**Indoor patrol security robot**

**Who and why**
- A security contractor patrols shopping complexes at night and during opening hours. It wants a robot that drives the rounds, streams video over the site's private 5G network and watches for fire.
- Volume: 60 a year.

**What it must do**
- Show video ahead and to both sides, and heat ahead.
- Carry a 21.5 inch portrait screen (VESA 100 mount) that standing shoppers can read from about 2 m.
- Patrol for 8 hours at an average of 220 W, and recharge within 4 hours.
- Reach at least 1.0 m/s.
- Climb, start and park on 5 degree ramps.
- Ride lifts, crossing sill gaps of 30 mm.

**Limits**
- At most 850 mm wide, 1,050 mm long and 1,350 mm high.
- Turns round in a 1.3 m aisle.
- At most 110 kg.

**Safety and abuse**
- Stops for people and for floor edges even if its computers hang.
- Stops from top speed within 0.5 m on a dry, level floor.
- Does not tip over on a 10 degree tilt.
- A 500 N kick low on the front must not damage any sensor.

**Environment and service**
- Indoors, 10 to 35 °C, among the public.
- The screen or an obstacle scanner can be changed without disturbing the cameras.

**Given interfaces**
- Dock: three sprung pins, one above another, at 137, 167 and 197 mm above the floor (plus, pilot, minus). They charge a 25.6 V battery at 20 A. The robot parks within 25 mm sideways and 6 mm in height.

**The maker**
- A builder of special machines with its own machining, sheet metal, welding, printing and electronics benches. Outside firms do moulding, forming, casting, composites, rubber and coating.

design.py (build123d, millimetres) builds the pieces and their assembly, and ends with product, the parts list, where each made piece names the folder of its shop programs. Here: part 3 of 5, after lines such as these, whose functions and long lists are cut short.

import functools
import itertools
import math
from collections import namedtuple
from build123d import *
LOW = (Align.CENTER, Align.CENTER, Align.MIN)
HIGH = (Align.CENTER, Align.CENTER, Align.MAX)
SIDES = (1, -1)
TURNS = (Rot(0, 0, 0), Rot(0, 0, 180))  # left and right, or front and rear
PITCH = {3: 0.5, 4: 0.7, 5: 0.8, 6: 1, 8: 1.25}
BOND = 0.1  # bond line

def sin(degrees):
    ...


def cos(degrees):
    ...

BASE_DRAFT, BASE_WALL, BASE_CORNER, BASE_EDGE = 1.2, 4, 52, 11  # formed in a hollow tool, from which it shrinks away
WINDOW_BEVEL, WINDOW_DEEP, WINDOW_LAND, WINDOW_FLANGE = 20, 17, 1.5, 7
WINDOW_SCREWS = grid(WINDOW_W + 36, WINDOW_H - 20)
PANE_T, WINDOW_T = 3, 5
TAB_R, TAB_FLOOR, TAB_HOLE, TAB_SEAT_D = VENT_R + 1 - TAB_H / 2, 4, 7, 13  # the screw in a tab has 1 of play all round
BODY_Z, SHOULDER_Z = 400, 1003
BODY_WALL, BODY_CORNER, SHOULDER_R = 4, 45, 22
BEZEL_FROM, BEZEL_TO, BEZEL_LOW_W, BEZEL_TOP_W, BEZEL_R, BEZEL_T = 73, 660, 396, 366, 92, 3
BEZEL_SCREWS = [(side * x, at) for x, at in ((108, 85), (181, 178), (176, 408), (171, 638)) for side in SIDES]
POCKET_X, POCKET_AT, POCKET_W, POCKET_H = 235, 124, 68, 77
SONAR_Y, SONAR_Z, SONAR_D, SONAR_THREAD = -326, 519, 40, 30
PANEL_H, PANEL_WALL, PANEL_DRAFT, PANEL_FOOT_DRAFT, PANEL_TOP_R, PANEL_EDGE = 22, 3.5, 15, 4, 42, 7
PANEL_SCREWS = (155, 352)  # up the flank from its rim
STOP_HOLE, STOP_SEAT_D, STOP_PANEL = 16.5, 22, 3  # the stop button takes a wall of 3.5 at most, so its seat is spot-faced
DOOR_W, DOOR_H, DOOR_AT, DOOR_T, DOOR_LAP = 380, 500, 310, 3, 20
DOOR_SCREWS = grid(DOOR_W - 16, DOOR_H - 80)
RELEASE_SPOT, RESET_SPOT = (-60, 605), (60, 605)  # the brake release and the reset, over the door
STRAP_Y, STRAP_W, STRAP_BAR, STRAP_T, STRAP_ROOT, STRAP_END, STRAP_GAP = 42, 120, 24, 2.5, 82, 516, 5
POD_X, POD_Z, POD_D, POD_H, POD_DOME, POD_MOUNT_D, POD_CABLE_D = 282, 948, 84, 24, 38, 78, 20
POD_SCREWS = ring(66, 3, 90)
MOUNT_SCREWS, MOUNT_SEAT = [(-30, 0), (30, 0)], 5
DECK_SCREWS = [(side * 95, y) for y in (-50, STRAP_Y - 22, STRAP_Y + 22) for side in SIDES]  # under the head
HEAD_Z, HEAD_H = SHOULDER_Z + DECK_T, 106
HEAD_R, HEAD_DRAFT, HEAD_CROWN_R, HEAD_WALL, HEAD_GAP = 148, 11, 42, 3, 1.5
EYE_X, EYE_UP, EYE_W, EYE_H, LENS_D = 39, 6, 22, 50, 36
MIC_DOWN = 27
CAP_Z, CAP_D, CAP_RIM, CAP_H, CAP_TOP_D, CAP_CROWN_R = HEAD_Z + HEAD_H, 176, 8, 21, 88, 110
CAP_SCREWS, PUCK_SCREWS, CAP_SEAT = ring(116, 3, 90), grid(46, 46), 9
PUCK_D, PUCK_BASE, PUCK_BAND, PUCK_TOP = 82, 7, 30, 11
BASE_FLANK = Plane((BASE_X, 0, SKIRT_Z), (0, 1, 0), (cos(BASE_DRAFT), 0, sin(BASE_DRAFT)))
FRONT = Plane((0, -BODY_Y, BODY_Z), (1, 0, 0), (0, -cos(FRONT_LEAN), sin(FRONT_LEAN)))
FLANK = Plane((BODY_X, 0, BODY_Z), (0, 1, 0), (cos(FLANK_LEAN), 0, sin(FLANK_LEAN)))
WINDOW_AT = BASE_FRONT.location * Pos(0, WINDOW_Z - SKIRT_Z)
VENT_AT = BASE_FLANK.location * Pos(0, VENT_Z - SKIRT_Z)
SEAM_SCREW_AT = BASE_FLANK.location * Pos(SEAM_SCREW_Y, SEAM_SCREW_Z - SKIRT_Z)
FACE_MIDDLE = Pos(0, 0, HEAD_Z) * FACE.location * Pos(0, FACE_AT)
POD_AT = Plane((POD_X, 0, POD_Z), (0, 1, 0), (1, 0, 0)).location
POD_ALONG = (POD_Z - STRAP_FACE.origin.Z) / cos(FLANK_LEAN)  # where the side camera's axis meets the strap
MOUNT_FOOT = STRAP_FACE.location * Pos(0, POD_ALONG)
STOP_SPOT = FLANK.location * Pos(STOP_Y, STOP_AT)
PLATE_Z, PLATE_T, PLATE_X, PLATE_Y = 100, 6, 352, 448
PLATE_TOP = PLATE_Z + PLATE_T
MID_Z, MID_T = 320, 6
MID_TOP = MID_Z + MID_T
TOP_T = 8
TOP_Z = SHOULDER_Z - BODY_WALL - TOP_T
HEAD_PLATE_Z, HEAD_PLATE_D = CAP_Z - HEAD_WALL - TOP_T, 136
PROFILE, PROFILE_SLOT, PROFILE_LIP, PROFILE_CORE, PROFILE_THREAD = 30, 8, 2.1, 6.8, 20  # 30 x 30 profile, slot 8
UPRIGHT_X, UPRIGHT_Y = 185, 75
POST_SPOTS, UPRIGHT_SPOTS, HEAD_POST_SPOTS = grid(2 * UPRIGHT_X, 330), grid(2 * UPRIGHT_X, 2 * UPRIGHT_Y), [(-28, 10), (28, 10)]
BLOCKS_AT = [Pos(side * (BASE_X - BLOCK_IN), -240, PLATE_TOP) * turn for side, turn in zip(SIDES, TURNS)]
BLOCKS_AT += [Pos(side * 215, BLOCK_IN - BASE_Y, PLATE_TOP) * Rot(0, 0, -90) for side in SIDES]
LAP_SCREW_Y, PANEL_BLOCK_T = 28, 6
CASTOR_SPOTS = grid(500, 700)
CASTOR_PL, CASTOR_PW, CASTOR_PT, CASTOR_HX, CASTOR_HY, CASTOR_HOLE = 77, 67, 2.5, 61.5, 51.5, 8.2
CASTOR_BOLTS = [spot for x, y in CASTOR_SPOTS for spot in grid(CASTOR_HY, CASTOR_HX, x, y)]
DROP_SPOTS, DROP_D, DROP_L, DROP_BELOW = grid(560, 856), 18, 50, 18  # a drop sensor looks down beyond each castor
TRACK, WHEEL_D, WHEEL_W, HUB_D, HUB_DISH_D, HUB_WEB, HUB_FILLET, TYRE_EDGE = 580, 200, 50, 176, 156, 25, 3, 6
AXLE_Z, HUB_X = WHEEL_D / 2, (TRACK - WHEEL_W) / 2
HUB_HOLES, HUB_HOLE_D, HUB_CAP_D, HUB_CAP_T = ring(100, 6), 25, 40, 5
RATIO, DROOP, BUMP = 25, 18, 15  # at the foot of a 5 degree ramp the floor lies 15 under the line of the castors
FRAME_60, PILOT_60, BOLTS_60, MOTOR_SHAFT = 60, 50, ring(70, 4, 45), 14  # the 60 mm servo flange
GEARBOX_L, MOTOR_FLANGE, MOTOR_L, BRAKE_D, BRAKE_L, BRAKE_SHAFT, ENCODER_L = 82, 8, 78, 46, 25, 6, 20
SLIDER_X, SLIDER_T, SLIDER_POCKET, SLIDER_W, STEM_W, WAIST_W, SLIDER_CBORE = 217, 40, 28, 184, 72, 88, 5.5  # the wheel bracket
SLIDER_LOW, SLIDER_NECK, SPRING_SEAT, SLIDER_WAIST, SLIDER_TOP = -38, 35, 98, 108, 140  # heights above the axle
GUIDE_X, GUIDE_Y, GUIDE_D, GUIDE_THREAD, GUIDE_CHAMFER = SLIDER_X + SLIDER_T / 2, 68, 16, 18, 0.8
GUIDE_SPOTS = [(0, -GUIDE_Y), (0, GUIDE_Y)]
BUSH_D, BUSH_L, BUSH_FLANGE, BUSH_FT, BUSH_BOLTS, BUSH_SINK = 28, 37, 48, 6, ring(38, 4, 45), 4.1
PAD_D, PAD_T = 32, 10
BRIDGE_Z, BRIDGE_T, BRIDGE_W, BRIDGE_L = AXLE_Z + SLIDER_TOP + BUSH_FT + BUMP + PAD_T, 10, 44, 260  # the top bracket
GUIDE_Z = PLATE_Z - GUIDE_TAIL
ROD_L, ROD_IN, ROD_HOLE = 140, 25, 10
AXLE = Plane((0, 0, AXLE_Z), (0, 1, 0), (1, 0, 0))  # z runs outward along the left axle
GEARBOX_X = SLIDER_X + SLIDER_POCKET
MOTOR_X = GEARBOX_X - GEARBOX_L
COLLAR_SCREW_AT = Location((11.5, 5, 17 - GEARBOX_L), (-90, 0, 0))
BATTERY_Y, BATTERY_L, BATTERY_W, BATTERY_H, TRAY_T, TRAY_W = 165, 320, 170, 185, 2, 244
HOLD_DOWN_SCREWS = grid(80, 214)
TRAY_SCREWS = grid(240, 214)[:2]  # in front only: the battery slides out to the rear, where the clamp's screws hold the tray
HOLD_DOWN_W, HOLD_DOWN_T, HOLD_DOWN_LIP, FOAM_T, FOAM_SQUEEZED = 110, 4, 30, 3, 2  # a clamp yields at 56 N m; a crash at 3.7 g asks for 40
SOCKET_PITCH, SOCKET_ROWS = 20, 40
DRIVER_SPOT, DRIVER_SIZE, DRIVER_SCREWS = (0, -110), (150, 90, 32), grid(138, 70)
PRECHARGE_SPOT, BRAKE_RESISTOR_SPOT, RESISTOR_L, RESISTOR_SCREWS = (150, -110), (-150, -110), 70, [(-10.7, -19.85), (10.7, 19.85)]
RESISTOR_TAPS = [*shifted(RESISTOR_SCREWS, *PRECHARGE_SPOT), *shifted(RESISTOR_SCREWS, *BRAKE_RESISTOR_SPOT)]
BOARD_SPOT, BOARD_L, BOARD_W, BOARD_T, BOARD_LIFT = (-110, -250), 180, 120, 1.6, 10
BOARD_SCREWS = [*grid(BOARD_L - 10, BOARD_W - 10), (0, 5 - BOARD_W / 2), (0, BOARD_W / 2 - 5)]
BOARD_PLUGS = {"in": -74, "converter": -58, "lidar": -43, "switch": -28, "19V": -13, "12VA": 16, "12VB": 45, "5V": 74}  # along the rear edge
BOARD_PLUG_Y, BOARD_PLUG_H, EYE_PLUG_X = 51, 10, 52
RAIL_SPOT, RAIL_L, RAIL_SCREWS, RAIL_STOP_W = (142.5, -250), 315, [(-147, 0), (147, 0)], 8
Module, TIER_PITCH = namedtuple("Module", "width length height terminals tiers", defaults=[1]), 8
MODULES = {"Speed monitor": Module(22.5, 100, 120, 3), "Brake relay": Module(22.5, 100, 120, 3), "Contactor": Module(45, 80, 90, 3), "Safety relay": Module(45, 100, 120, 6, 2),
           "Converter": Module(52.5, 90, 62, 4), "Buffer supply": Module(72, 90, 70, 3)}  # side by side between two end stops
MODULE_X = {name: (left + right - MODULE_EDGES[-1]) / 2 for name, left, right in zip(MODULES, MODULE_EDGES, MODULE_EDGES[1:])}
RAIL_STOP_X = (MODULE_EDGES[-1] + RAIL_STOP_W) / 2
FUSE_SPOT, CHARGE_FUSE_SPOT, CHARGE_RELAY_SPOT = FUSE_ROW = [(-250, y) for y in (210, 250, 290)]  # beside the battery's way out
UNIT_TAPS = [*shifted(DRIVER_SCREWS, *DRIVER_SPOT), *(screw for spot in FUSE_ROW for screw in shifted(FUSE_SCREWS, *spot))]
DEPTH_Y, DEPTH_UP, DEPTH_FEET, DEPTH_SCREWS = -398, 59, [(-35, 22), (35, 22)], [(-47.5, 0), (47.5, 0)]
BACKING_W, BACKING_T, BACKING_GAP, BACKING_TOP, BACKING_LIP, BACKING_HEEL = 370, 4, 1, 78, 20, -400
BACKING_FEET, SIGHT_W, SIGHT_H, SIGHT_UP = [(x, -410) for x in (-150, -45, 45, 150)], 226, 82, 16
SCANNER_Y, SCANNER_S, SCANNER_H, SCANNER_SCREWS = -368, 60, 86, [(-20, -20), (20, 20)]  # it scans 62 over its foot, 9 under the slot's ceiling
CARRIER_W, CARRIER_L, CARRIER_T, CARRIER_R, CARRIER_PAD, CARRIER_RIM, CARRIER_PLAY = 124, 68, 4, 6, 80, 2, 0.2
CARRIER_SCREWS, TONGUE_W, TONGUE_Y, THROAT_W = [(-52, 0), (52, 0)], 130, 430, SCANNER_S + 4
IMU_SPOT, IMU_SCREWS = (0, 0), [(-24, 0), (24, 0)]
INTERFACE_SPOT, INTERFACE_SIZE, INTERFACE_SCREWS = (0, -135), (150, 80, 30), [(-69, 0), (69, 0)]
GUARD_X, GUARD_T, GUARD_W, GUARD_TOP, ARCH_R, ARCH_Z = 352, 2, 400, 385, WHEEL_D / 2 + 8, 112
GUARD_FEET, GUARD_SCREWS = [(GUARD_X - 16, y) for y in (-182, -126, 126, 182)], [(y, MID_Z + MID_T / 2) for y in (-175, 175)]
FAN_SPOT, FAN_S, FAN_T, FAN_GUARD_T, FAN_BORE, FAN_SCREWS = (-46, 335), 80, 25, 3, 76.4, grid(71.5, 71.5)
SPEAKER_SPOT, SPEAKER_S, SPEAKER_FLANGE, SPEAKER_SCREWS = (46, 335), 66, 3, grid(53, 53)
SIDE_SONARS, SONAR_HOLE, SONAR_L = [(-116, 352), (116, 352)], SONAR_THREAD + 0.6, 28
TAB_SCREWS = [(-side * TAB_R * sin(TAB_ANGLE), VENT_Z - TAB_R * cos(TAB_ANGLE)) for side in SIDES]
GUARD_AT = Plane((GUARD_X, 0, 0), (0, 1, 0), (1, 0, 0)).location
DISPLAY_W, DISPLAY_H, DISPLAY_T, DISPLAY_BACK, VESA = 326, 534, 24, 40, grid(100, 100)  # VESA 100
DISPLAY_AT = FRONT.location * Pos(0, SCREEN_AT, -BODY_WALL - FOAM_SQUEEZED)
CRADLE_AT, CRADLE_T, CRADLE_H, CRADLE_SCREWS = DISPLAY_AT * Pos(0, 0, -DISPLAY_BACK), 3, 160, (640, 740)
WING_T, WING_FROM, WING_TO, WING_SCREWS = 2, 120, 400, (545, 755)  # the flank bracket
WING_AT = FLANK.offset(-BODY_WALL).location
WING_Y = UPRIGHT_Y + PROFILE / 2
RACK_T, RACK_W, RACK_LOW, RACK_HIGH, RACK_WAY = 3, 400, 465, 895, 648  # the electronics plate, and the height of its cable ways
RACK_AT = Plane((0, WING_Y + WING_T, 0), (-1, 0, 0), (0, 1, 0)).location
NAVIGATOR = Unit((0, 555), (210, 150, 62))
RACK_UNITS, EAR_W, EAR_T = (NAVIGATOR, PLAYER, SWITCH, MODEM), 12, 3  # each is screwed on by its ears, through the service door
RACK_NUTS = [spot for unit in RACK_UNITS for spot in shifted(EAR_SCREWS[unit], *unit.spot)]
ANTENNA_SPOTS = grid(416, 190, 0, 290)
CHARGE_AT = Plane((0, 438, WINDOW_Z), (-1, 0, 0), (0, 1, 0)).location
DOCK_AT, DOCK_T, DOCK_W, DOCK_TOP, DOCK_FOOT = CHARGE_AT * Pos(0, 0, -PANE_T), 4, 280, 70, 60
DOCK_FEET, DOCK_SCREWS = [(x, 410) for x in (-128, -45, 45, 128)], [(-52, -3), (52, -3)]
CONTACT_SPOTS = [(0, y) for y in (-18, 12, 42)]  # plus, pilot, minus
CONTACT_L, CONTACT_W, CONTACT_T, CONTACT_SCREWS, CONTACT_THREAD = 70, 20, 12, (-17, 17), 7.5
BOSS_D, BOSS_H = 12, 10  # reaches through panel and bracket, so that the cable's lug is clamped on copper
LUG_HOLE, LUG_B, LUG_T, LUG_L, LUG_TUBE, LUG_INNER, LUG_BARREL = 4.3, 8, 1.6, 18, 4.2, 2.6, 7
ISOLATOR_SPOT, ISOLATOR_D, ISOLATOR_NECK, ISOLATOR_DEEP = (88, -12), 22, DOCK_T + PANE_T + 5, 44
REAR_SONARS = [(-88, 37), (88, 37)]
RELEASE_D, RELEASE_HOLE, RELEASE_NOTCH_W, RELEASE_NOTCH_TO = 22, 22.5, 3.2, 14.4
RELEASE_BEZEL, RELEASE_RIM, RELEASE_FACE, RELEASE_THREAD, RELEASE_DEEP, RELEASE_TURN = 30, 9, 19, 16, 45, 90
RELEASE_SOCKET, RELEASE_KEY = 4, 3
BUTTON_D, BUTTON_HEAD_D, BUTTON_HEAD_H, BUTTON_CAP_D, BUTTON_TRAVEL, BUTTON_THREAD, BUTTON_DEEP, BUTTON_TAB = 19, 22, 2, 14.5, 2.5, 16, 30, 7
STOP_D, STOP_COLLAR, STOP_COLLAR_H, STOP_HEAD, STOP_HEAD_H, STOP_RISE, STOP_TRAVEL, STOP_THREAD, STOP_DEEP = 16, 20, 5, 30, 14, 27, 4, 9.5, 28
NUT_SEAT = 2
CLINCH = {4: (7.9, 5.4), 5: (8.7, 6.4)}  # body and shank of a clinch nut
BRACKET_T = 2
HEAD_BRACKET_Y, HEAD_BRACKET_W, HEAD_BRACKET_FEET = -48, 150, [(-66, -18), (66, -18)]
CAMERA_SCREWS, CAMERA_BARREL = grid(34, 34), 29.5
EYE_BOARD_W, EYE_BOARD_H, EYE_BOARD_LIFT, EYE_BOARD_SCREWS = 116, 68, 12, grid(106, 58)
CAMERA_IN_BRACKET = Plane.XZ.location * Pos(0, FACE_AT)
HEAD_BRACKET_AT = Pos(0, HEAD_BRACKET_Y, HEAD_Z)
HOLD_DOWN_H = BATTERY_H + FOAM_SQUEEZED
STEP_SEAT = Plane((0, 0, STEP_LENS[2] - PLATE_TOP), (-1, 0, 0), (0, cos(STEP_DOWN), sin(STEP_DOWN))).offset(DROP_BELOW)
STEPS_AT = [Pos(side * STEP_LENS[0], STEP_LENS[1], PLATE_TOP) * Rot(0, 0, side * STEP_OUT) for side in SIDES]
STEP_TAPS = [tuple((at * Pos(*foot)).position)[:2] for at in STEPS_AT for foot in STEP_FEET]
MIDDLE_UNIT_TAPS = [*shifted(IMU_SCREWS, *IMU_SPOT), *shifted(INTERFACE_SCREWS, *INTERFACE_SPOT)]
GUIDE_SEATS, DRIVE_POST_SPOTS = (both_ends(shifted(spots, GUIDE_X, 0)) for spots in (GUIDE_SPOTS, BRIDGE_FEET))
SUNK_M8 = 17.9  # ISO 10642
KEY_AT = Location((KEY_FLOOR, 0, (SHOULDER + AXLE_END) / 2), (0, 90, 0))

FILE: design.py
def make_head_camera():
    """z = 0 is the face of its body, and the lens barrel stands before it."""
    with BuildPart() as camera:
        with BuildSketch():
            RectangleRounded(44, 44, 4)
        extrude(amount=-26)
        Cylinder(LENS_D / 2, CAMERA_BARREL, align=LOW)
        with Locations((0, 0, CAMERA_BARREL)):
            CounterSinkHole(9, 15, 6, 130)
        with Locations(*CAMERA_SCREWS):
            Hole(1.5, 7)
    return camera.part


def make_head_lens():
    with BuildPart() as lens:
        Cylinder(9, 5, align=LOW)
        fillet(lens.edges().group_by(Axis.Z)[-1], 3)
    return lens.part


def make_microphone():
    with BuildPart() as capsule:
        Cylinder(3, 2.7, align=HIGH)
    return capsule.part


def make_side_camera():
    with BuildPart() as pod:
        with BuildSketch(Plane.XZ):
            with BuildLine():
                Polyline((POD_DOME / 2 + 2, POD_H), (0, POD_H), (0, 0), (POD_D / 2, 0), (POD_D / 2, 6))
                RadiusArc((POD_D / 2, 6), (POD_DOME / 2 + 2, POD_H), -55)
            make_face()
        revolve(axis=Axis.Z)
        with Locations(*[(x, y, POD_H) for x, y in POD_SCREWS]):
            CounterBoreHole(1.6, 3, POD_H - 4)
    return pod.part


def make_side_dome():
    with BuildPart() as dome:
        Sphere(POD_DOME / 2, arc_size1=0, align=LOW)
    return dome.part


def make_sonar():
    with BuildPart() as sonar:
        Cylinder(SONAR_D / 2, 4, align=LOW)
        fillet(sonar.edges().group_by(Axis.Z)[-1], 1.5)
        Cylinder(SONAR_THREAD / 2, SONAR_L, align=HIGH)
    return sonar.part


def make_stop_body():
    with BuildPart() as body:
        Cylinder(STOP_COLLAR / 2, STOP_COLLAR_H, align=LOW)
        fillet(body.edges().group_by(Axis.Z)[-1], 1.2)
        Cylinder(STOP_D / 2, STOP_THREAD, align=HIGH)
        with Locations((0, 0, STOP_COLLAR_H)):
            Hole(0.41 * STOP_D + 0.15, STOP_TRAVEL + 1)
    return body.part


def make_stop_head():
    with BuildPart() as head:
        with Locations((0, 0, STOP_RISE)):
            Cylinder(STOP_HEAD / 2, STOP_HEAD_H, align=HIGH)
        fillet(head.edges().group_by(Axis.Z)[-1], STOP_HEAD_H / 2)
        fillet(head.edges().group_by(Axis.Z)[0], 1.5)
        with Locations((0, 0, STOP_COLLAR_H - 0.8)):
            Cylinder(0.41 * STOP_D, STOP_RISE - STOP_COLLAR_H - 2, align=LOW)
        with BuildSketch(Plane.XY.offset(STOP_RISE)):  # arrows that show the way to turn
            r = 0.19 * STOP_HEAD
            for angle in (0, 120, 240):
                SlotArc(CenterArc((0, 0), r, angle, 60), 0.035 * STOP_HEAD)
                with Locations(Pos(r * cos(angle), r * sin(angle)) * Rot(0, 0, angle + 30)):
                    RegularPolygon(0.07 * STOP_HEAD, 3)
        extrude(amount=-0.7, mode=Mode.SUBTRACT)
    return head.part


def make_stop_ring():
    with BuildPart() as ring_nut:
        with BuildSketch(Plane.XY.offset(-NUT_SEAT)):
            Circle(STOP_COLLAR / 2)
            with PolarLocations(STOP_COLLAR / 2, 12):
                Circle(1, mode=Mode.SUBTRACT)
            Circle(STOP_D / 2, mode=Mode.SUBTRACT)
        extrude(amount=-4)
    return ring_nut.part


def make_stop_contacts():
    with BuildPart() as contacts:
        with BuildSketch(Plane.XY.offset(-STOP_THREAD)):
            RectangleRounded(STOP_COLLAR, STOP_COLLAR, 2)
        extrude(amount=-6)
        with Locations((0, 0, -STOP_THREAD)):
            with GridLocations(8.8, 0, 2, 1):
                Box(8.5, 17.8, STOP_DEEP - STOP_THREAD, align=HIGH)
            with GridLocations(8.8, 13.32, 2, 2):  # solder tabs
                Box(2.8, 0.5, STOP_DEEP - STOP_THREAD + 6, align=HIGH)
    return contacts.part


def make_isolator():
    """z = 0 lies on the dock bracket's back."""
    with BuildPart() as isolator:
        Box(46, 46, ISOLATOR_DEEP - 10, align=HIGH)
        Cylinder(ISOLATOR_D / 2, ISOLATOR_NECK, align=LOW)
        Box(6, 6, ISOLATOR_NECK + 8, align=LOW)  # spindle
        with Locations((-12, 0), (12, 0)):
            Cylinder(4, ISOLATOR_DEEP, align=HIGH)
    return isolator.part


def make_isolator_knob():
    with BuildPart() as knob:
        Cylinder(20, 3, align=LOW)
        Box(10, 40, 11, align=LOW)
        fillet(knob.faces().sort_by(Axis.Z)[-1].edges(), 2)
        Box(5.96, 5.96, 8, align=LOW, mode=Mode.SUBTRACT)
    return knob.part


def make_button_body():
    with BuildPart() as body:
        Cylinder(BUTTON_HEAD_D / 2, BUTTON_HEAD_H, align=LOW)
        chamfer(body.edges().sort_by(Axis.Z)[-1], 0.8)
        Cylinder(BUTTON_D / 2, BUTTON_THREAD, align=HIGH)
        Cylinder(BUTTON_D / 2 - 1, BUTTON_DEEP, align=HIGH)
        with Locations((0, 0, -BUTTON_DEEP)):
            with GridLocations(4.75, 0, 3, 1):  # solder tabs
                Box(0.5, 2.8, BUTTON_TAB, align=HIGH)
        with Locations((0, 0, 2 - BUTTON_DEEP - BUTTON_TAB)):
            Cylinder(0.6, BUTTON_D, rotation=(0, 90, 0), mode=Mode.SUBTRACT)
        with Locations((0, 0, BUTTON_HEAD_H)):
            Hole(BUTTON_CAP_D / 2 + 0.1, BUTTON_TRAVEL + 2.6)
    return body.part


def make_button_cap():
    with BuildPart() as cap:
        with Locations((0, 0, BUTTON_HEAD_H + 0.3)):
            Cylinder(BUTTON_CAP_D / 2, 2.8, align=HIGH)
        fillet(cap.edges().sort_by(Axis.Z)[-1], 0.25)
    return cap.part

def make_button_nut():
    with BuildPart() as nut:
        with BuildSketch(Plane.XY.offset(-NUT_SEAT)):
            RegularPolygon(BUTTON_HEAD_D / 2, 6, major_radius=False)
            Circle(BUTTON_D / 2 + 0.04, mode=Mode.SUBTRACT)
        extrude(amount=-3)
    return nut.part


def make_release_head():
    """The key switch's bezel and barrel. z = 0 is the panel's front."""
    with BuildPart() as head:
        Cylinder(RELEASE_BEZEL / 2, RELEASE_RIM, align=LOW)
        chamfer(head.edges().group_by(Axis.Z)[-1], 1.5)
        Cylinder(RELEASE_D / 2, RELEASE_THREAD, align=HIGH)
        with Locations((0, RELEASE_D / 2 + 0.5)):
            Box(3, 2.4, 1.6, align=HIGH)  # the lug that lies in the notch
        with Locations((0, 0, RELEASE_RIM)):
            Hole(RELEASE_FACE / 2 + 0.15, RELEASE_RIM - 2)
        with Locations((0, 0, -2)):
            Cylinder(8, RELEASE_THREAD, align=HIGH, mode=Mode.SUBTRACT)
        with Locations((0, 0, -RELEASE_THREAD)):
            Box(RELEASE_KEY + 0.1, RELEASE_BEZEL, RELEASE_SOCKET, align=LOW, mode=Mode.SUBTRACT)
    return head.part


def make_release_nut():
    with BuildPart() as nut:
        with BuildSketch():
            Circle(14.3)
            with PolarLocations(14.6, 12):
                Circle(1.2, mode=Mode.SUBTRACT)
            Circle(RELEASE_D / 2, mode=Mode.SUBTRACT)
        extrude(amount=-5)
    return nut.part


def make_release_lock():
    """With its key drawn out."""
    with BuildPart() as lock:
        with Locations((0, 0, 2)):
            Cylinder(RELEASE_FACE / 2, RELEASE_RIM - 0.5, align=LOW)
        chamfer(lock.edges().group_by(Axis.Z)[-1], 0.6)
        with Locations((0, 0, RELEASE_RIM + 1.5)):
            Box(2, 8, 6, rotation=(0, 0, RELEASE_TURN / 2), align=HIGH, mode=Mode.SUBTRACT)
    return lock.part


def make_release_contacts():
    with BuildPart() as contacts:
        with Locations((0, 0, -RELEASE_THREAD)):
            Box(30, 34, 2 * RELEASE_SOCKET)  # the carrier, latched and keyed on the barrel
            Cylinder(RELEASE_D / 2 + 0.05, RELEASE_SOCKET, align=LOW, mode=Mode.SUBTRACT)
            Box(RELEASE_KEY, RELEASE_BEZEL, RELEASE_SOCKET, align=LOW)
            Box(9.8, 40, RELEASE_DEEP - RELEASE_THREAD, align=HIGH)
        with Locations((0, 0, -RELEASE_DEEP)):
            with GridLocations(0, 30, 1, 2):  # screw terminals
                Cylinder(3.3, 2, align=LOW, mode=Mode.SUBTRACT)
    return contacts.part


LUG_END = LUG_L - LUG_B / 2


def make_cable_lug():
    """The palm lies on z = 0, and the wire leaves along x."""
    throat = Plane.YZ.offset(LUG_END - LUG_BARREL) * Pos(0, LUG_TUBE / 2)
    with BuildPart() as lug:
        with BuildSketch():
            Circle(LUG_B / 2)
            with Locations((LUG_B / 4, 0)):
                Rectangle(LUG_B / 2 + 0.2, LUG_B)
            Circle(LUG_HOLE / 2, mode=Mode.SUBTRACT)
        extrude(amount=LUG_T)
        with BuildSketch(Plane.YZ.offset(LUG_B / 2) * Pos(0, LUG_T / 2)):
            RectangleRounded(LUG_B, LUG_T, 0.2 * LUG_T)
        with BuildSketch(throat):
            RectangleRounded(LUG_TUBE, LUG_TUBE, LUG_TUBE / 2 - 0.02)
        loft()
        with Locations(throat):
            Cylinder(LUG_TUBE / 2, LUG_BARREL, align=LOW)
            Cylinder(LUG_INNER / 2, LUG_BARREL, align=LOW, mode=Mode.SUBTRACT)
        with Locations((LUG_END - LUG_BARREL + 1.3, 0, LUG_TUBE)):
            Cylinder(0.8, LUG_TUBE, mode=Mode.SUBTRACT)  # to see that the wire is home
    return lug.part


# ---------------------------------------------------------------- standard parts
HEX_FLATS = {3: 5.5, 4: 7, 5: 8, 6: 10, 8: 13}
CAP_HEAD = {3: 5.5, 4: 7, 5: 8.5, 6: 10, 8: 13}
BUTTON_HEAD = {3: 5.7, 4: 7.6, 5: 9.5, 6: 10.5, 8: 14}
WASHER, HEAVY_WASHER = (10, 5.3, 1), (17, 6.4, 3)  # outside, bore and thickness: M5, and M6 to bridge a profile's slot
LOCK_NUT = {3: (2.4, 4), 4: (3.2, 5), 6: (5.2, 7), 8: (6.8, 9.2)}  # height of the hexagon, and in all


@functools.cache
def make_screw(standard, d, length):
    with BuildPart() as screw:
        Cylinder(d / 2, length, align=HIGH)
        top, key = 0, 0.62 * d
        if standard == "TAPPING":
            chamfer(screw.edges().group_by(Axis.Z)[0], 0.4 * d, 0.8 * d, reference=screw.faces().sort_by(Axis.Z)[0])
            top = 0.83 * d
            Cylinder(0.95 * d, top, align=LOW)
            chamfer(screw.edges().group_by(Axis.Z)[-1], 0.33 * d)
        else:
            chamfer(screw.edges().group_by(Axis.Z)[0], 0.12 * d)
        if standard == "ISO4762":
            top, key = d, 0.8 * d
            Cylinder(CAP_HEAD[d] / 2, top, align=LOW)
        elif standard == "ISO7380":
            top = 0.55 * d
            Cylinder(BUTTON_HEAD[d] / 2, top, align=LOW)
            fillet(screw.edges().group_by(Axis.Z)[-1], 0.45 * d)
        elif standard == "ISO10642":
            Cone(d / 2, SUNK_M8 / 2, (SUNK_M8 - d) / 2, align=HIGH)
        if standard != "ROD":
            with BuildSketch(Plane.XY.offset(top)):
                RegularPolygon(key / 2, 6, major_radius=False)
            extrude(amount=-0.4 * d, mode=Mode.SUBTRACT)
    return screw.part


def hex_nut(flats, bore, height):
    with BuildPart() as nut:
        with BuildSketch():
            RegularPolygon(flats / 2, 6, major_radius=False)
            Circle(bore / 2, mode=Mode.SUBTRACT)
        extrude(amount=height)
    return nut.part


def make_lock_nut(d):
    hexagon, height = LOCK_NUT[d]
    with BuildPart() as nut:
        add(hex_nut(HEX_FLATS[d], d, hexagon))
        Cylinder(0.445 * HEX_FLATS[d], height, align=LOW)
        Hole(d / 2)
    return nut.part


def make_insert(d, length):
    with BuildPart() as insert:
        Cylinder(d / 2 + 0.5, length, align=HIGH)
        Hole(d / 2)
    return insert.part


def make_clinch_nut(d):
    body, shank = CLINCH[d]
    with BuildPart() as nut:
        Cylinder(body / 2, 2, align=LOW)
        Cylinder(shank / 2, 0.9, align=HIGH)
        Hole(d / 2)
    return nut.part


def make_board_standoff():
    flats, stud, undercut = HEX_FLATS[3], 6, 1.5 * PITCH[3]
    with BuildPart() as standoff:
        Cylinder(0.59 * flats, BOARD_LIFT, align=LOW)
        chamfer(standoff.edges().filter_by(GeomType.CIRCLE), 0.08 * flats)
        with BuildSketch():
            RegularPolygon(flats / 2, 6, major_radius=False, rotation=30)
        extrude(amount=BOARD_LIFT, mode=Mode.INTERSECT)
        with Locations((0, 0, BOARD_LIFT)):
            Hole(1.5, stud)
        Cylinder(1.5 - 0.65 * PITCH[3], undercut, align=HIGH)
        with Locations((0, 0, -undercut)):
            Cylinder(1.5, stud - undercut, align=HIGH)
        chamfer(standoff.edges().group_by(Axis.Z)[0], 0.6 * PITCH[3])
    return standoff.part

# ---------------------------------------------------------------- where everything stands
FLIP = Rot(180, 0, 0)


def on(place, spots, z=0):
    return [place * Pos(x, y, z) for x, y in spots]


def under(place, spots, z=0):
    return [at * FLIP for at in on(place, spots, z)]


def pair(*places):
    """On the left and then on the right, or in front and then behind."""
    return [turn * at for turn in TURNS for at in places]


def axle(x):
    return AXLE.location * Pos(0, 0, x)


def slot(x, y, z, outward):
    """A point on the face of an upright, over its slot."""
    return Plane(Vector(x, y, z) + Vector(outward) * PROFILE / 2, (0, 0, 1), outward).location


FLOOR, PLATE, MID = Pos(), Pos(0, 0, PLATE_TOP), Pos(0, 0, MID_TOP)
GUIDE = Pos(GUIDE_X, 0)
BUSHES_AT = [*under(GUIDE, GUIDE_SPOTS, AXLE_Z + SLIDER_TOP), *on(GUIDE, GUIDE_SPOTS, AXLE_Z + SLIDER_NECK)]
CASTORS_AT = [at * Rot(0, 0, -90) for at in on(FLOOR, CASTOR_SPOTS, PLATE_Z)]
TRAY_AT, DEPTH_AT, RAIL_AT, BOARD_AT = (PLATE * Pos(*spot) for spot in ((0, BATTERY_Y), (0, DEPTH_Y), RAIL_SPOT, BOARD_SPOT))
DEPTH_CAMERA_AT = DEPTH_AT * Pos(0, 0, DEPTH_UP) * Plane.XZ.location
FAN_AT, SPEAKER_AT = (GUARD_AT * Pos(*spot, -GUARD_T) * FLIP for spot in (FAN_SPOT, SPEAKER_SPOT))
SCANNER_AT = MID * Pos(0, SCANNER_Y)
STEP_SENSORS_AT = [at * STEP_SEAT.location for at in STEPS_AT]
PANE_AT = WINDOW_AT * Pos(0, 0, -WINDOW_DEEP)
REAR = TURNS[1] * FRONT.location
DOOR_PLACE = REAR * Pos(0, DOOR_AT)
RELEASE_AT, RESET_AT = REAR * Pos(*RELEASE_SPOT), REAR * Pos(*RESET_SPOT)
PANEL_BLOCKS_AT = on(FLANK.location, [(0, at) for at in PANEL_SCREWS])
LAP_SPOTS = [(side * LAP_SCREW_Y, at) for at in PANEL_SCREWS for side in SIDES]
STOP_PLACE = STOP_SPOT * Pos(0, 0, STOP_PANEL - BODY_WALL)
LUGS_AT = under(CHARGE_AT, CONTACT_SPOTS, -BOSS_H)
CUPS_AT = [Pos(side * POCKET_X, SONAR_Y, SONAR_Z) for side in SIDES]
# each sonar, and the wall that it is clamped in
SONAR_WALLS = [*((at * Plane.XZ.location, 3) for at in CUPS_AT), *((at, GUARD_T) for at in pair(*on(GUARD_AT, SIDE_SONARS))),
               *((at, PANE_T + DOCK_T) for at in on(CHARGE_AT, REAR_SONARS))]
TABS_AT = pair(*on(GUARD_AT, TAB_SCREWS, TAB_FLOOR))
STRAPS_AT = [Pos(0, STRAP_Y) * turn for turn in TURNS]
SPACERS_AT = [at * FLANK.location * Pos(0, POD_ALONG) for at in STRAPS_AT]
CAMERA_AT = HEAD_BRACKET_AT * CAMERA_IN_BRACKET
FACE_WINDOW_AT = FACE_MIDDLE * Pos(0, 0, -HEAD_WALL - BOND)
PUCK_AT = Pos(0, 0, CAP_Z + CAP_H)
FRONT_SLOTS, REAR_SLOTS = ([slot(side * UPRIGHT_X, way * UPRIGHT_Y, z, (0, way, 0)) for side in SIDES for z in WING_SCREWS] for way in (-1, 1))
CRADLE_SLOTS = [slot(side * UPRIGHT_X, -UPRIGHT_Y, z, (-side, 0, 0)) for side in SIDES for z in CRADLE_SCREWS]
FRAME_WASHERS_AT = [at * Pos(0, 0, -PROFILE) * FLIP for at in CRADLE_SLOTS + FRONT_SLOTS + REAR_SLOTS]

PLACES = {
    "Base plate": [Pos(0, 0, PLATE_Z)],
    **dict.fromkeys(("Castor plate", "Castor fork", "Castor wheel"), CASTORS_AT),
    "Castor nut": on(PLATE, CASTOR_BOLTS),
    "Drop sensor": on(PLATE, DROP_SPOTS), "Drop nut": on(PLATE, DROP_SPOTS) + under(FLOOR, DROP_SPOTS, PLATE_Z),
    "Drive post": on(PLATE, DRIVE_POST_SPOTS), "Guide shaft": pair(*on(GUIDE, GUIDE_SPOTS, GUIDE_Z)),
    "Wheel bracket": pair(axle(SLIDER_X)), "Ball bush": pair(*BUSHES_AT),
    **dict.fromkeys(("Gearbox case", "Gearbox output", "Gearbox input"), pair(axle(GEARBOX_X))),
    **dict.fromkeys(("Motor stator", "Motor rotor"), pair(axle(MOTOR_X))),
    **dict.fromkeys(("Motor brake", "Motor encoder"), pair(axle(MOTOR_X - MOTOR_L - BRAKE_L))),
    "Key": pair(axle(GEARBOX_X) * KEY_AT), "Wheel hub": pair(axle(HUB_X)), "Tyre": pair(axle(HUB_X)), "Hub cap": pair(axle(HUB_X + HUB_WEB)),
    "Spring": pair(Pos(GUIDE_X, 0, AXLE_Z + SPRING_SEAT)), "Bump pad": pair(*on(GUIDE, GUIDE_SPOTS, BRIDGE_Z - PAD_T)),
    "Top bracket": pair(Pos(GUIDE_X, 0, BRIDGE_Z)), "Stop nut": pair(Pos(GUIDE_X, 0, BRIDGE_Z + BRIDGE_T + DROOP)),
    "Battery tray": [TRAY_AT], "Battery": [TRAY_AT * Pos(0, 0, TRAY_T)], "Battery clamp": [TRAY_AT * Pos(0, 0, TRAY_T) * turn for turn in TURNS],
    "Battery pad": [TRAY_AT * turn * Pos(0, HOLD_DOWN_LIP / 2 + 2 - BATTERY_W / 2, TRAY_T + HOLD_DOWN_H) for turn in TURNS],
    "Main fuse": on(PLATE, [FUSE_SPOT]), "Charge fuse": on(PLATE, [CHARGE_FUSE_SPOT]), "Charge relay": on(PLATE, [CHARGE_RELAY_SPOT]),
    "Motor driver": on(PLATE, [DRIVER_SPOT]), "Precharge resistor": on(PLATE, [PRECHARGE_SPOT]), "Brake resistor": on(PLATE, [BRAKE_RESISTOR_SPOT]),
    "Board standoff": on(BOARD_AT, BOARD_SCREWS), "Power board": [BOARD_AT * Pos(0, 0, BOARD_LIFT)],
    "Rail": [RAIL_AT], **{name: [RAIL_AT * Pos(x, 0)] for name, x in MODULE_X.items()},
    "Rail stop": on(RAIL_AT, [(side * RAIL_STOP_X, 0) for side in SIDES]),
    "Depth bracket": [DEPTH_AT], "Depth camera": [DEPTH_CAMERA_AT], "Window backing": [FLOOR],
    "Step bracket": STEPS_AT, "Step sensor": STEP_SENSORS_AT, "Step nut": STEP_SENSORS_AT + [at * Pos(0, 0, -BRACKET_T) * FLIP for at in STEP_SENSORS_AT],
    "Base post": on(PLATE, POST_SPOTS), "Middle deck": [Pos(0, 0, MID_Z)], "Upright": on(MID, UPRIGHT_SPOTS),
    "Slot lidar": pair(SCANNER_AT), "Lidar carrier": pair(SCANNER_AT * Pos(0, 0, -MID_T)), "Inertial sensor": on(MID, [IMU_SPOT]), "Interface unit": on(MID, [INTERFACE_SPOT]),
    "Side guard": pair(GUARD_AT), "Fan": pair(FAN_AT), "Fan guard": pair(FAN_AT * Pos(0, 0, FAN_T)), "Loudspeaker": pair(SPEAKER_AT),
    "Guard nut": pair(*on(FAN_AT, FAN_SCREWS, FAN_T + FAN_GUARD_T), *on(SPEAKER_AT, SPEAKER_SCREWS, SPEAKER_FLANGE)),
    "Tab nut": pair(*under(GUARD_AT, TAB_SCREWS, -GUARD_T)),
    "Frame washer": FRAME_WASHERS_AT, "Frame nut": [at * Pos(0, 0, HEAVY_WASHER[2]) for at in FRAME_WASHERS_AT],
    "Flank bracket": pair(WING_AT), "Clinch nut": pair(*under(WING_AT, LAP_SPOTS, -WING_T)),
    "Electronics plate": [RACK_AT], "Rack nut": under(RACK_AT, RACK_NUTS),
    **{name: on(RACK_AT, [unit.spot], RACK_T) for name, unit in zip(("Navigation computer", "Screen computer", "Network switch", "Modem"), RACK_UNITS)},
    "Display cradle": [CRADLE_AT], **dict.fromkeys(("Display housing", "Display panel", "Display gasket"), [DISPLAY_AT]),
    "Top plate": [Pos(0, 0, TOP_Z)], "Head post": on(FLOOR, HEAD_POST_SPOTS, TOP_Z + TOP_T), "Head plate": [Pos(0, 0, HEAD_PLATE_Z)],
    "Base shell": pair(FLOOR), "Window frame": pair(WINDOW_AT), "Base window": [PANE_AT],
    "Dock bracket": [DOCK_AT], "Dock nut": under(DOCK_AT, DOCK_SCREWS, -DOCK_T), "Charge panel": [CHARGE_AT],
    "Charge contact": on(CHARGE_AT, CONTACT_SPOTS), "Cable lug": LUGS_AT,
    "Isolator": on(DOCK_AT, [ISOLATOR_SPOT], -DOCK_T), "Isolator nut": on(CHARGE_AT, [ISOLATOR_SPOT]), "Isolator knob": on(CHARGE_AT, [ISOLATOR_SPOT], 5),
    **dict.fromkeys(("Button body", "Button cap"), [RESET_AT]), "Button nut": [RESET_AT * Pos(0, 0, NUT_SEAT - BODY_WALL)],
    **dict.fromkeys(("Release head", "Release lock", "Release contacts"), [RELEASE_AT]), "Release nut": [RELEASE_AT * Pos(0, 0, -BODY_WALL)],
    "Shell block": pair(*BLOCKS_AT), "Shell washer": TABS_AT,
    "Seam block": pair(BASE_FLANK.offset(-BASE_WALL).location), "Shell insert": pair(SEAM_SCREW_AT * Pos(0, 0, -BASE_WALL)),
    "Vent rim A": pair(VENT_AT), "Vent rim B": pair(VENT_AT),
    "Front shell": [FLOOR], "Rear shell": [TURNS[1]], "Slot ceiling": pair(Pos(0, 0, BODY_Z - BOND)),
    "Bezel": [FRONT.location], "Bezel nut": under(FRONT.location, BEZEL_SCREWS, -BODY_WALL),
    "Sensor cup": CUPS_AT, "Sonar": [at for at, _ in SONAR_WALLS], "Sonar nut": [at * Pos(0, 0, -wall) * FLIP for at, wall in SONAR_WALLS],
    **dict.fromkeys(("Stop body", "Stop head", "Stop contacts"), [STOP_PLACE]), "Stop ring": [STOP_PLACE * Pos(0, 0, NUT_SEAT - STOP_PANEL)],
    "Antenna": on(REAR, ANTENNA_SPOTS, -BODY_WALL), "Service door": [DOOR_PLACE],
    **dict.fromkeys(("Wall block", "Wall insert"), [
        *on(DOOR_PLACE, DOOR_SCREWS, -BODY_WALL - BOND), *(at for spacer in SPACERS_AT for at in on(spacer, MOUNT_SCREWS, -BODY_WALL - BOND))]),
    "Panel block": pair(*PANEL_BLOCKS_AT), "Panel insert": pair(*(at * Pos(0, 0, PANEL_H - PANEL_WALL) for at in PANEL_BLOCKS_AT)),
    "Side panel": pair(FLANK.location),
    "Camera strap": STRAPS_AT, "Strap spacer": SPACERS_AT, **dict.fromkeys(("Camera mount", "Side camera"), [at * POD_AT for at in STRAPS_AT]),
    "Grommet": [at * MOUNT_FOOT for at in STRAPS_AT], "Side dome": [at * POD_AT * Pos(0, 0, POD_H) for at in STRAPS_AT],
    **dict.fromkeys(("Deck", "Deck spacer"), [Pos(0, 0, SHOULDER_Z)]),
    "Head bracket": [HEAD_BRACKET_AT], "Head camera": [CAMERA_AT], "Head lens": [CAMERA_AT * Pos(0, 0, CAMERA_BARREL - 6)],
    "Eye standoff": on(CAMERA_AT, EYE_BOARD_SCREWS), "Eye board": [CAMERA_AT * Pos(0, 0, EYE_BOARD_LIFT)],
    "Head shell": [Pos(0, 0, HEAD_Z)], "Face window": [FACE_WINDOW_AT], "Eye": on(FACE_WINDOW_AT, [(side * EYE_X, EYE_UP) for side in SIDES]),
    "Microphone": on(FACE_WINDOW_AT, [(0, -MIC_DOWN)], -PANE_T),
    "Cap": [Pos(0, 0, CAP_Z)], "Lidar base": [PUCK_AT], "Lidar window": [PUCK_AT * Pos(0, 0, PUCK_BASE)], "Lidar top": [PUCK_AT * Pos(0, 0, PUCK_BASE + PUCK_BAND)],
}
# name: standard, thread, length, places
SCREWS = {
    "Castor bolt": ("ISO4762", 8, 20, under(FLOOR, CASTOR_BOLTS, PLATE_Z - CASTOR_PT)),
    "Upper guide screw": ("ISO4762", 8, 20, pair(*on(GUIDE, GUIDE_SPOTS, BRIDGE_Z + BRIDGE_T))),
    "Bush screw": ("ISO4762", 4, 10, pair(*(at for bush in BUSHES_AT for at in under(bush, BUSH_BOLTS, BUSH_SINK - BUSH_FT)))),
    "Gearbox screw": ("ISO4762", 5, 16, pair(*on(axle(SLIDER_X + SLIDER_T - SLIDER_CBORE), BOLTS_60))),
    "Motor screw": ("ISO4762", 4, 16, pair(*under(axle(MOTOR_X - MOTOR_FLANGE), BOLTS_60))),
    "Collar screw": ("ISO4762", 4, 12, pair(axle(GEARBOX_X) * COLLAR_SCREW_AT)),
    "Hub screw": ("ISO4762", 6, 16, pair(axle(HUB_X + HUB_WEB + HUB_CAP_T))),
    "Stop rod": ("ROD", 8, ROD_L, pair(Pos(GUIDE_X, 0, AXLE_Z + SPRING_SEAT - ROD_IN + ROD_L))),
    "Top bracket screw": ("ISO4762", 8, 25, on(FLOOR, DRIVE_POST_SPOTS, BRIDGE_Z + BRIDGE_T)),
    "Tray screw": ("ISO7380", 6, 8, on(TRAY_AT, TRAY_SCREWS, TRAY_T)),
    "Battery screw": ("ISO4762", 6, 12, on(TRAY_AT, HOLD_DOWN_SCREWS, TRAY_T + HOLD_DOWN_T)),
    "Driver screw": ("ISO4762", 4, 10, on(PLATE, UNIT_TAPS, 4)),
    "Resistor screw": ("ISO7380", 3, 8, on(PLATE, RESISTOR_TAPS, 2)),
    "Board screw": ("ISO7380", 3, 6, on(BOARD_AT, BOARD_SCREWS, BOARD_LIFT + BOARD_T)),
    "Rail screw": ("ISO7380", 4, 6, on(RAIL_AT, RAIL_SCREWS, 1)),
    "Depth foot screw": ("ISO7380", 4, 8, on(DEPTH_AT, DEPTH_FEET, BRACKET_T)),
    "Depth camera screw": ("ISO7380", 4, 8, under(DEPTH_CAMERA_AT, DEPTH_SCREWS, -BRACKET_T)),
    "Backing screw": ("ISO7380", 6, 10, on(PLATE, BACKING_FEET, BACKING_T)),
    "Step screw": ("ISO7380", 4, 8, on(PLATE, STEP_TAPS, BRACKET_T)),
    "Lower post screw": ("ISO7380", 8, 20, under(FLOOR, POST_SPOTS + DRIVE_POST_SPOTS, PLATE_Z)),
    "Upper post screw": ("ISO4762", 8, 20, on(MID, POST_SPOTS)),
    "Upright screw": ("ISO7380", 8, 20, under(FLOOR, UPRIGHT_SPOTS, MID_Z)),
    "Slot lidar screw": ("ISO4762", 3, 14, pair(*under(SCANNER_AT, SCANNER_SCREWS, -MID_T - CARRIER_T))),
    "Carrier screw": ("ISO4762", 4, 10, pair(*under(SCANNER_AT, CARRIER_SCREWS, -MID_T - CARRIER_T))),
    "Interface screw": ("ISO4762", 4, 10, on(MID, MIDDLE_UNIT_TAPS, 4)),
    "Fan screw": ("ISO7380", 3, 35, pair(*under(FAN_AT, FAN_SCREWS, -GUARD_T))),
    "Speaker screw": ("ISO7380", 3, 10, pair(*under(SPEAKER_AT, SPEAKER_SCREWS, -GUARD_T))),
    "Guard foot screw": ("ISO7380", 5, 8, pair(*on(PLATE, GUARD_FEET, GUARD_T))),
    "Guard screw": ("ISO7380", 3, 8, pair(*on(GUARD_AT, GUARD_SCREWS))),
    "Flank screw": ("ISO4762", 6, 45, [at * Pos(0, 0, WING_T) for at in FRONT_SLOTS]),
    "Rack screw": ("ISO4762", 6, 50, [at * Pos(0, 0, WING_T + RACK_T) for at in REAR_SLOTS]),
    "Computer screw": ("ISO7380", 4, 8, on(RACK_AT, RACK_NUTS, RACK_T + EAR_T)),
    "Display screw": ("ISO4762", 4, 10, under(CRADLE_AT, VESA, -CRADLE_T)),
    "Cradle screw": ("ISO4762", 6, 45, [at * Pos(0, 0, CRADLE_T) for at in CRADLE_SLOTS]),
    "Head post screw": ("ISO4762", 8, 25, under(FLOOR, HEAD_POST_SPOTS, TOP_Z)),
    "Top plate screw": ("ISO10642", 8, 25, on(FLOOR, UPRIGHT_SPOTS, TOP_Z + TOP_T)),
    "Head plate screw": ("ISO10642", 8, 25, on(FLOOR, HEAD_POST_SPOTS, HEAD_PLATE_Z + TOP_T)),
    "Window screw": ("TAPPING", 2.9, 13, under(PANE_AT, WINDOW_SCREWS, -WINDOW_T)),
    "Bezel screw": ("ISO7380", 4, 14, on(FRONT.location, BEZEL_SCREWS, BEZEL_T)),
    "Dock foot screw": ("ISO7380", 6, 10, on(PLATE, DOCK_FEET, DOCK_T)),
    "Dock screw": ("ISO7380", 4, 10, on(CHARGE_AT, DOCK_SCREWS)),
    "Contact screw": ("ISO4762", 4, 8, under(CHARGE_AT, [(x + dx, y) for x, y in CONTACT_SPOTS for dx in CONTACT_SCREWS], -PANE_T)),
    "Lug screw": ("ISO4762", 4, 8, [at * Pos(0, 0, LUG_T) for at in LUGS_AT]),
    "Shell screw": ("ISO7380", 5, 12, [at * Pos(0, 0, WASHER[2]) for at in TABS_AT]),
    "Seam screw": ("ISO7380", 4, 12, pair(SEAM_SCREW_AT)),
    "Lap screw": ("ISO4762", 5, 16, pair(*on(FLANK.location, LAP_SPOTS, PANEL_BLOCK_T))),
    "Panel screw": ("ISO7380", 4, 10, pair(*(at * Pos(0, 0, PANEL_H) for at in PANEL_BLOCKS_AT))),
    "Door screw": ("ISO7380", 4, 14, on(DOOR_PLACE, DOOR_SCREWS, DOOR_T)),
    "Deck screw": ("ISO7380", 5, 25, on(FLOOR, DECK_SCREWS, HEAD_Z)),
    "Mount screw": ("ISO4762", 4, 25, [at for strap in STRAPS_AT for at in on(strap * MOUNT_FOOT, MOUNT_SCREWS, MOUNT_SEAT)]),
    "Side camera screw": ("TAPPING", 2.9, 13, [at for strap in STRAPS_AT for at in on(strap * POD_AT, POD_SCREWS, 4)]),
    "Head camera screw": ("ISO7380", 3, 8, on(CAMERA_AT, CAMERA_SCREWS, BRACKET_T)),
    "Eye board screw": ("ISO7380", 3, 6, on(CAMERA_AT, EYE_BOARD_SCREWS, EYE_BOARD_LIFT + BOARD_T)),
    "Head bracket screw": ("TAPPING", 2.9, 9.5, on(HEAD_BRACKET_AT, HEAD_BRACKET_FEET, BRACKET_T)),
    "Lidar screw": ("ISO4762", 4, 16, under(PUCK_AT, PUCK_SCREWS, -CAP_SEAT)),
    "Cap screw": ("ISO4762", 4, 20, on(FLOOR, CAP_SCREWS, CAP_Z + CAP_SEAT)),
}
PLACES.update({name: screw[3] for name, screw in SCREWS.items()})


def placed(name, piece):
    return [at * piece for at in PLACES[name]]


def screws(name):
    return placed(name, make_screw(*SCREWS[name][:3]))


# ---------------------------------------------------------------- harness
RACK_SOCKET_Y, RACK_LANE_Y = WING_Y + WING_T + RACK_T + 16, 68  # behind the electronics plate, and before it

def cable(d, colour, *corners, ends_on="frame"):
    """A cable along straight runs between these corners, which it rounds at four diameters where there is room."""
    points = [Vector(corner) for corner in corners]
    runs = [b - a for a, b in zip(points, points[1:])]
    room = [run.length * (0.95 if k in (0, len(runs) - 1) else 0.49) for k, run in enumerate(runs)]
    through = [(points[0], runs[0])]
    for k, corner in enumerate(points[1:-1]):
        ease = min(max(4 * d, 15), room[k], room[k + 1])
        through += [(corner - runs[k].normalized() * ease, runs[k]), (corner + runs[k + 1].normalized() * ease, runs[k + 1])]
    through.append((points[-1], runs[-1]))
    bodies = ["frame"] * (len(through) - 2) + [ends_on] * 2
    return {"d": d, "finish": f"{colour} rubber", "through": [[body, list(at), list(way.normalized())] for body, (at, way) in zip(bodies, through)]}


def arch(a, b, z):
    """From a socket that looks up, over at height z, to another."""
    return a, (a[0], a[1], z), (b[0], b[1], z), b


def point(place, x=0, y=0, z=0):
    return tuple((place * Pos(x, y, z)).position)


def over(at, z):
    return (at[0], at[1], z)


def board_plug(name, pole=0):
    return (BOARD_SPOT[0] + BOARD_PLUGS[name] + pole * 2.5, BOARD_SPOT[1] + BOARD_PLUG_Y, PLATE_TOP + BOARD_LIFT + BOARD_T + BOARD_PLUG_H)


def socket(name, size, x, row=0):
    """On top of a flanged unit. row: -1 for the front row, 1 for the rear."""
    return point(PLACES[name][0], x, row * SOCKET_ROWS / 2, size[2] - 6)


def terminal(name, number, row, tier=0):
    """On top of a unit on the rail, counted from the robot's right."""
    width, length, height, terminals, _ = MODULES[name]
    return point(PLACES[name][0], (number - (terminals - 1) / 2) * width / terminals, row * (0.375 * length + tier * TIER_PITCH), height - 26)


def rack_socket(unit, x, edge):
    """edge: -1 for the lower row, 1 for the upper."""
    return (x, RACK_SOCKET_Y, unit.spot[1] + edge * (unit.size[1] / 2 - 6))


def rising(start, low, x, y, high):
    """From a socket on the base plate, across at height low, and up through the middle deck at (x, y)."""
    return start, over(start, low), (x, y, low), (x, y, high)


def into_navigator(x, level):
    return (x, RACK_SOCKET_Y, level), rack_socket(NAVIGATOR, x, -1)


def through_rack(unit, x):
    """Through a cable way of the electronics plate, and up into a socket."""
    return (x, RACK_LANE_Y, RACK_WAY), (x, RACK_SOCKET_Y, RACK_WAY), rack_socket(unit, x, -1)


def from_dock(start, y, z):
    """Forward from the dock bracket, and across to the right of the battery's way: the loop that lets the bracket swing aside."""
    return start, (start[0], y, start[2]), (-190, y, z)
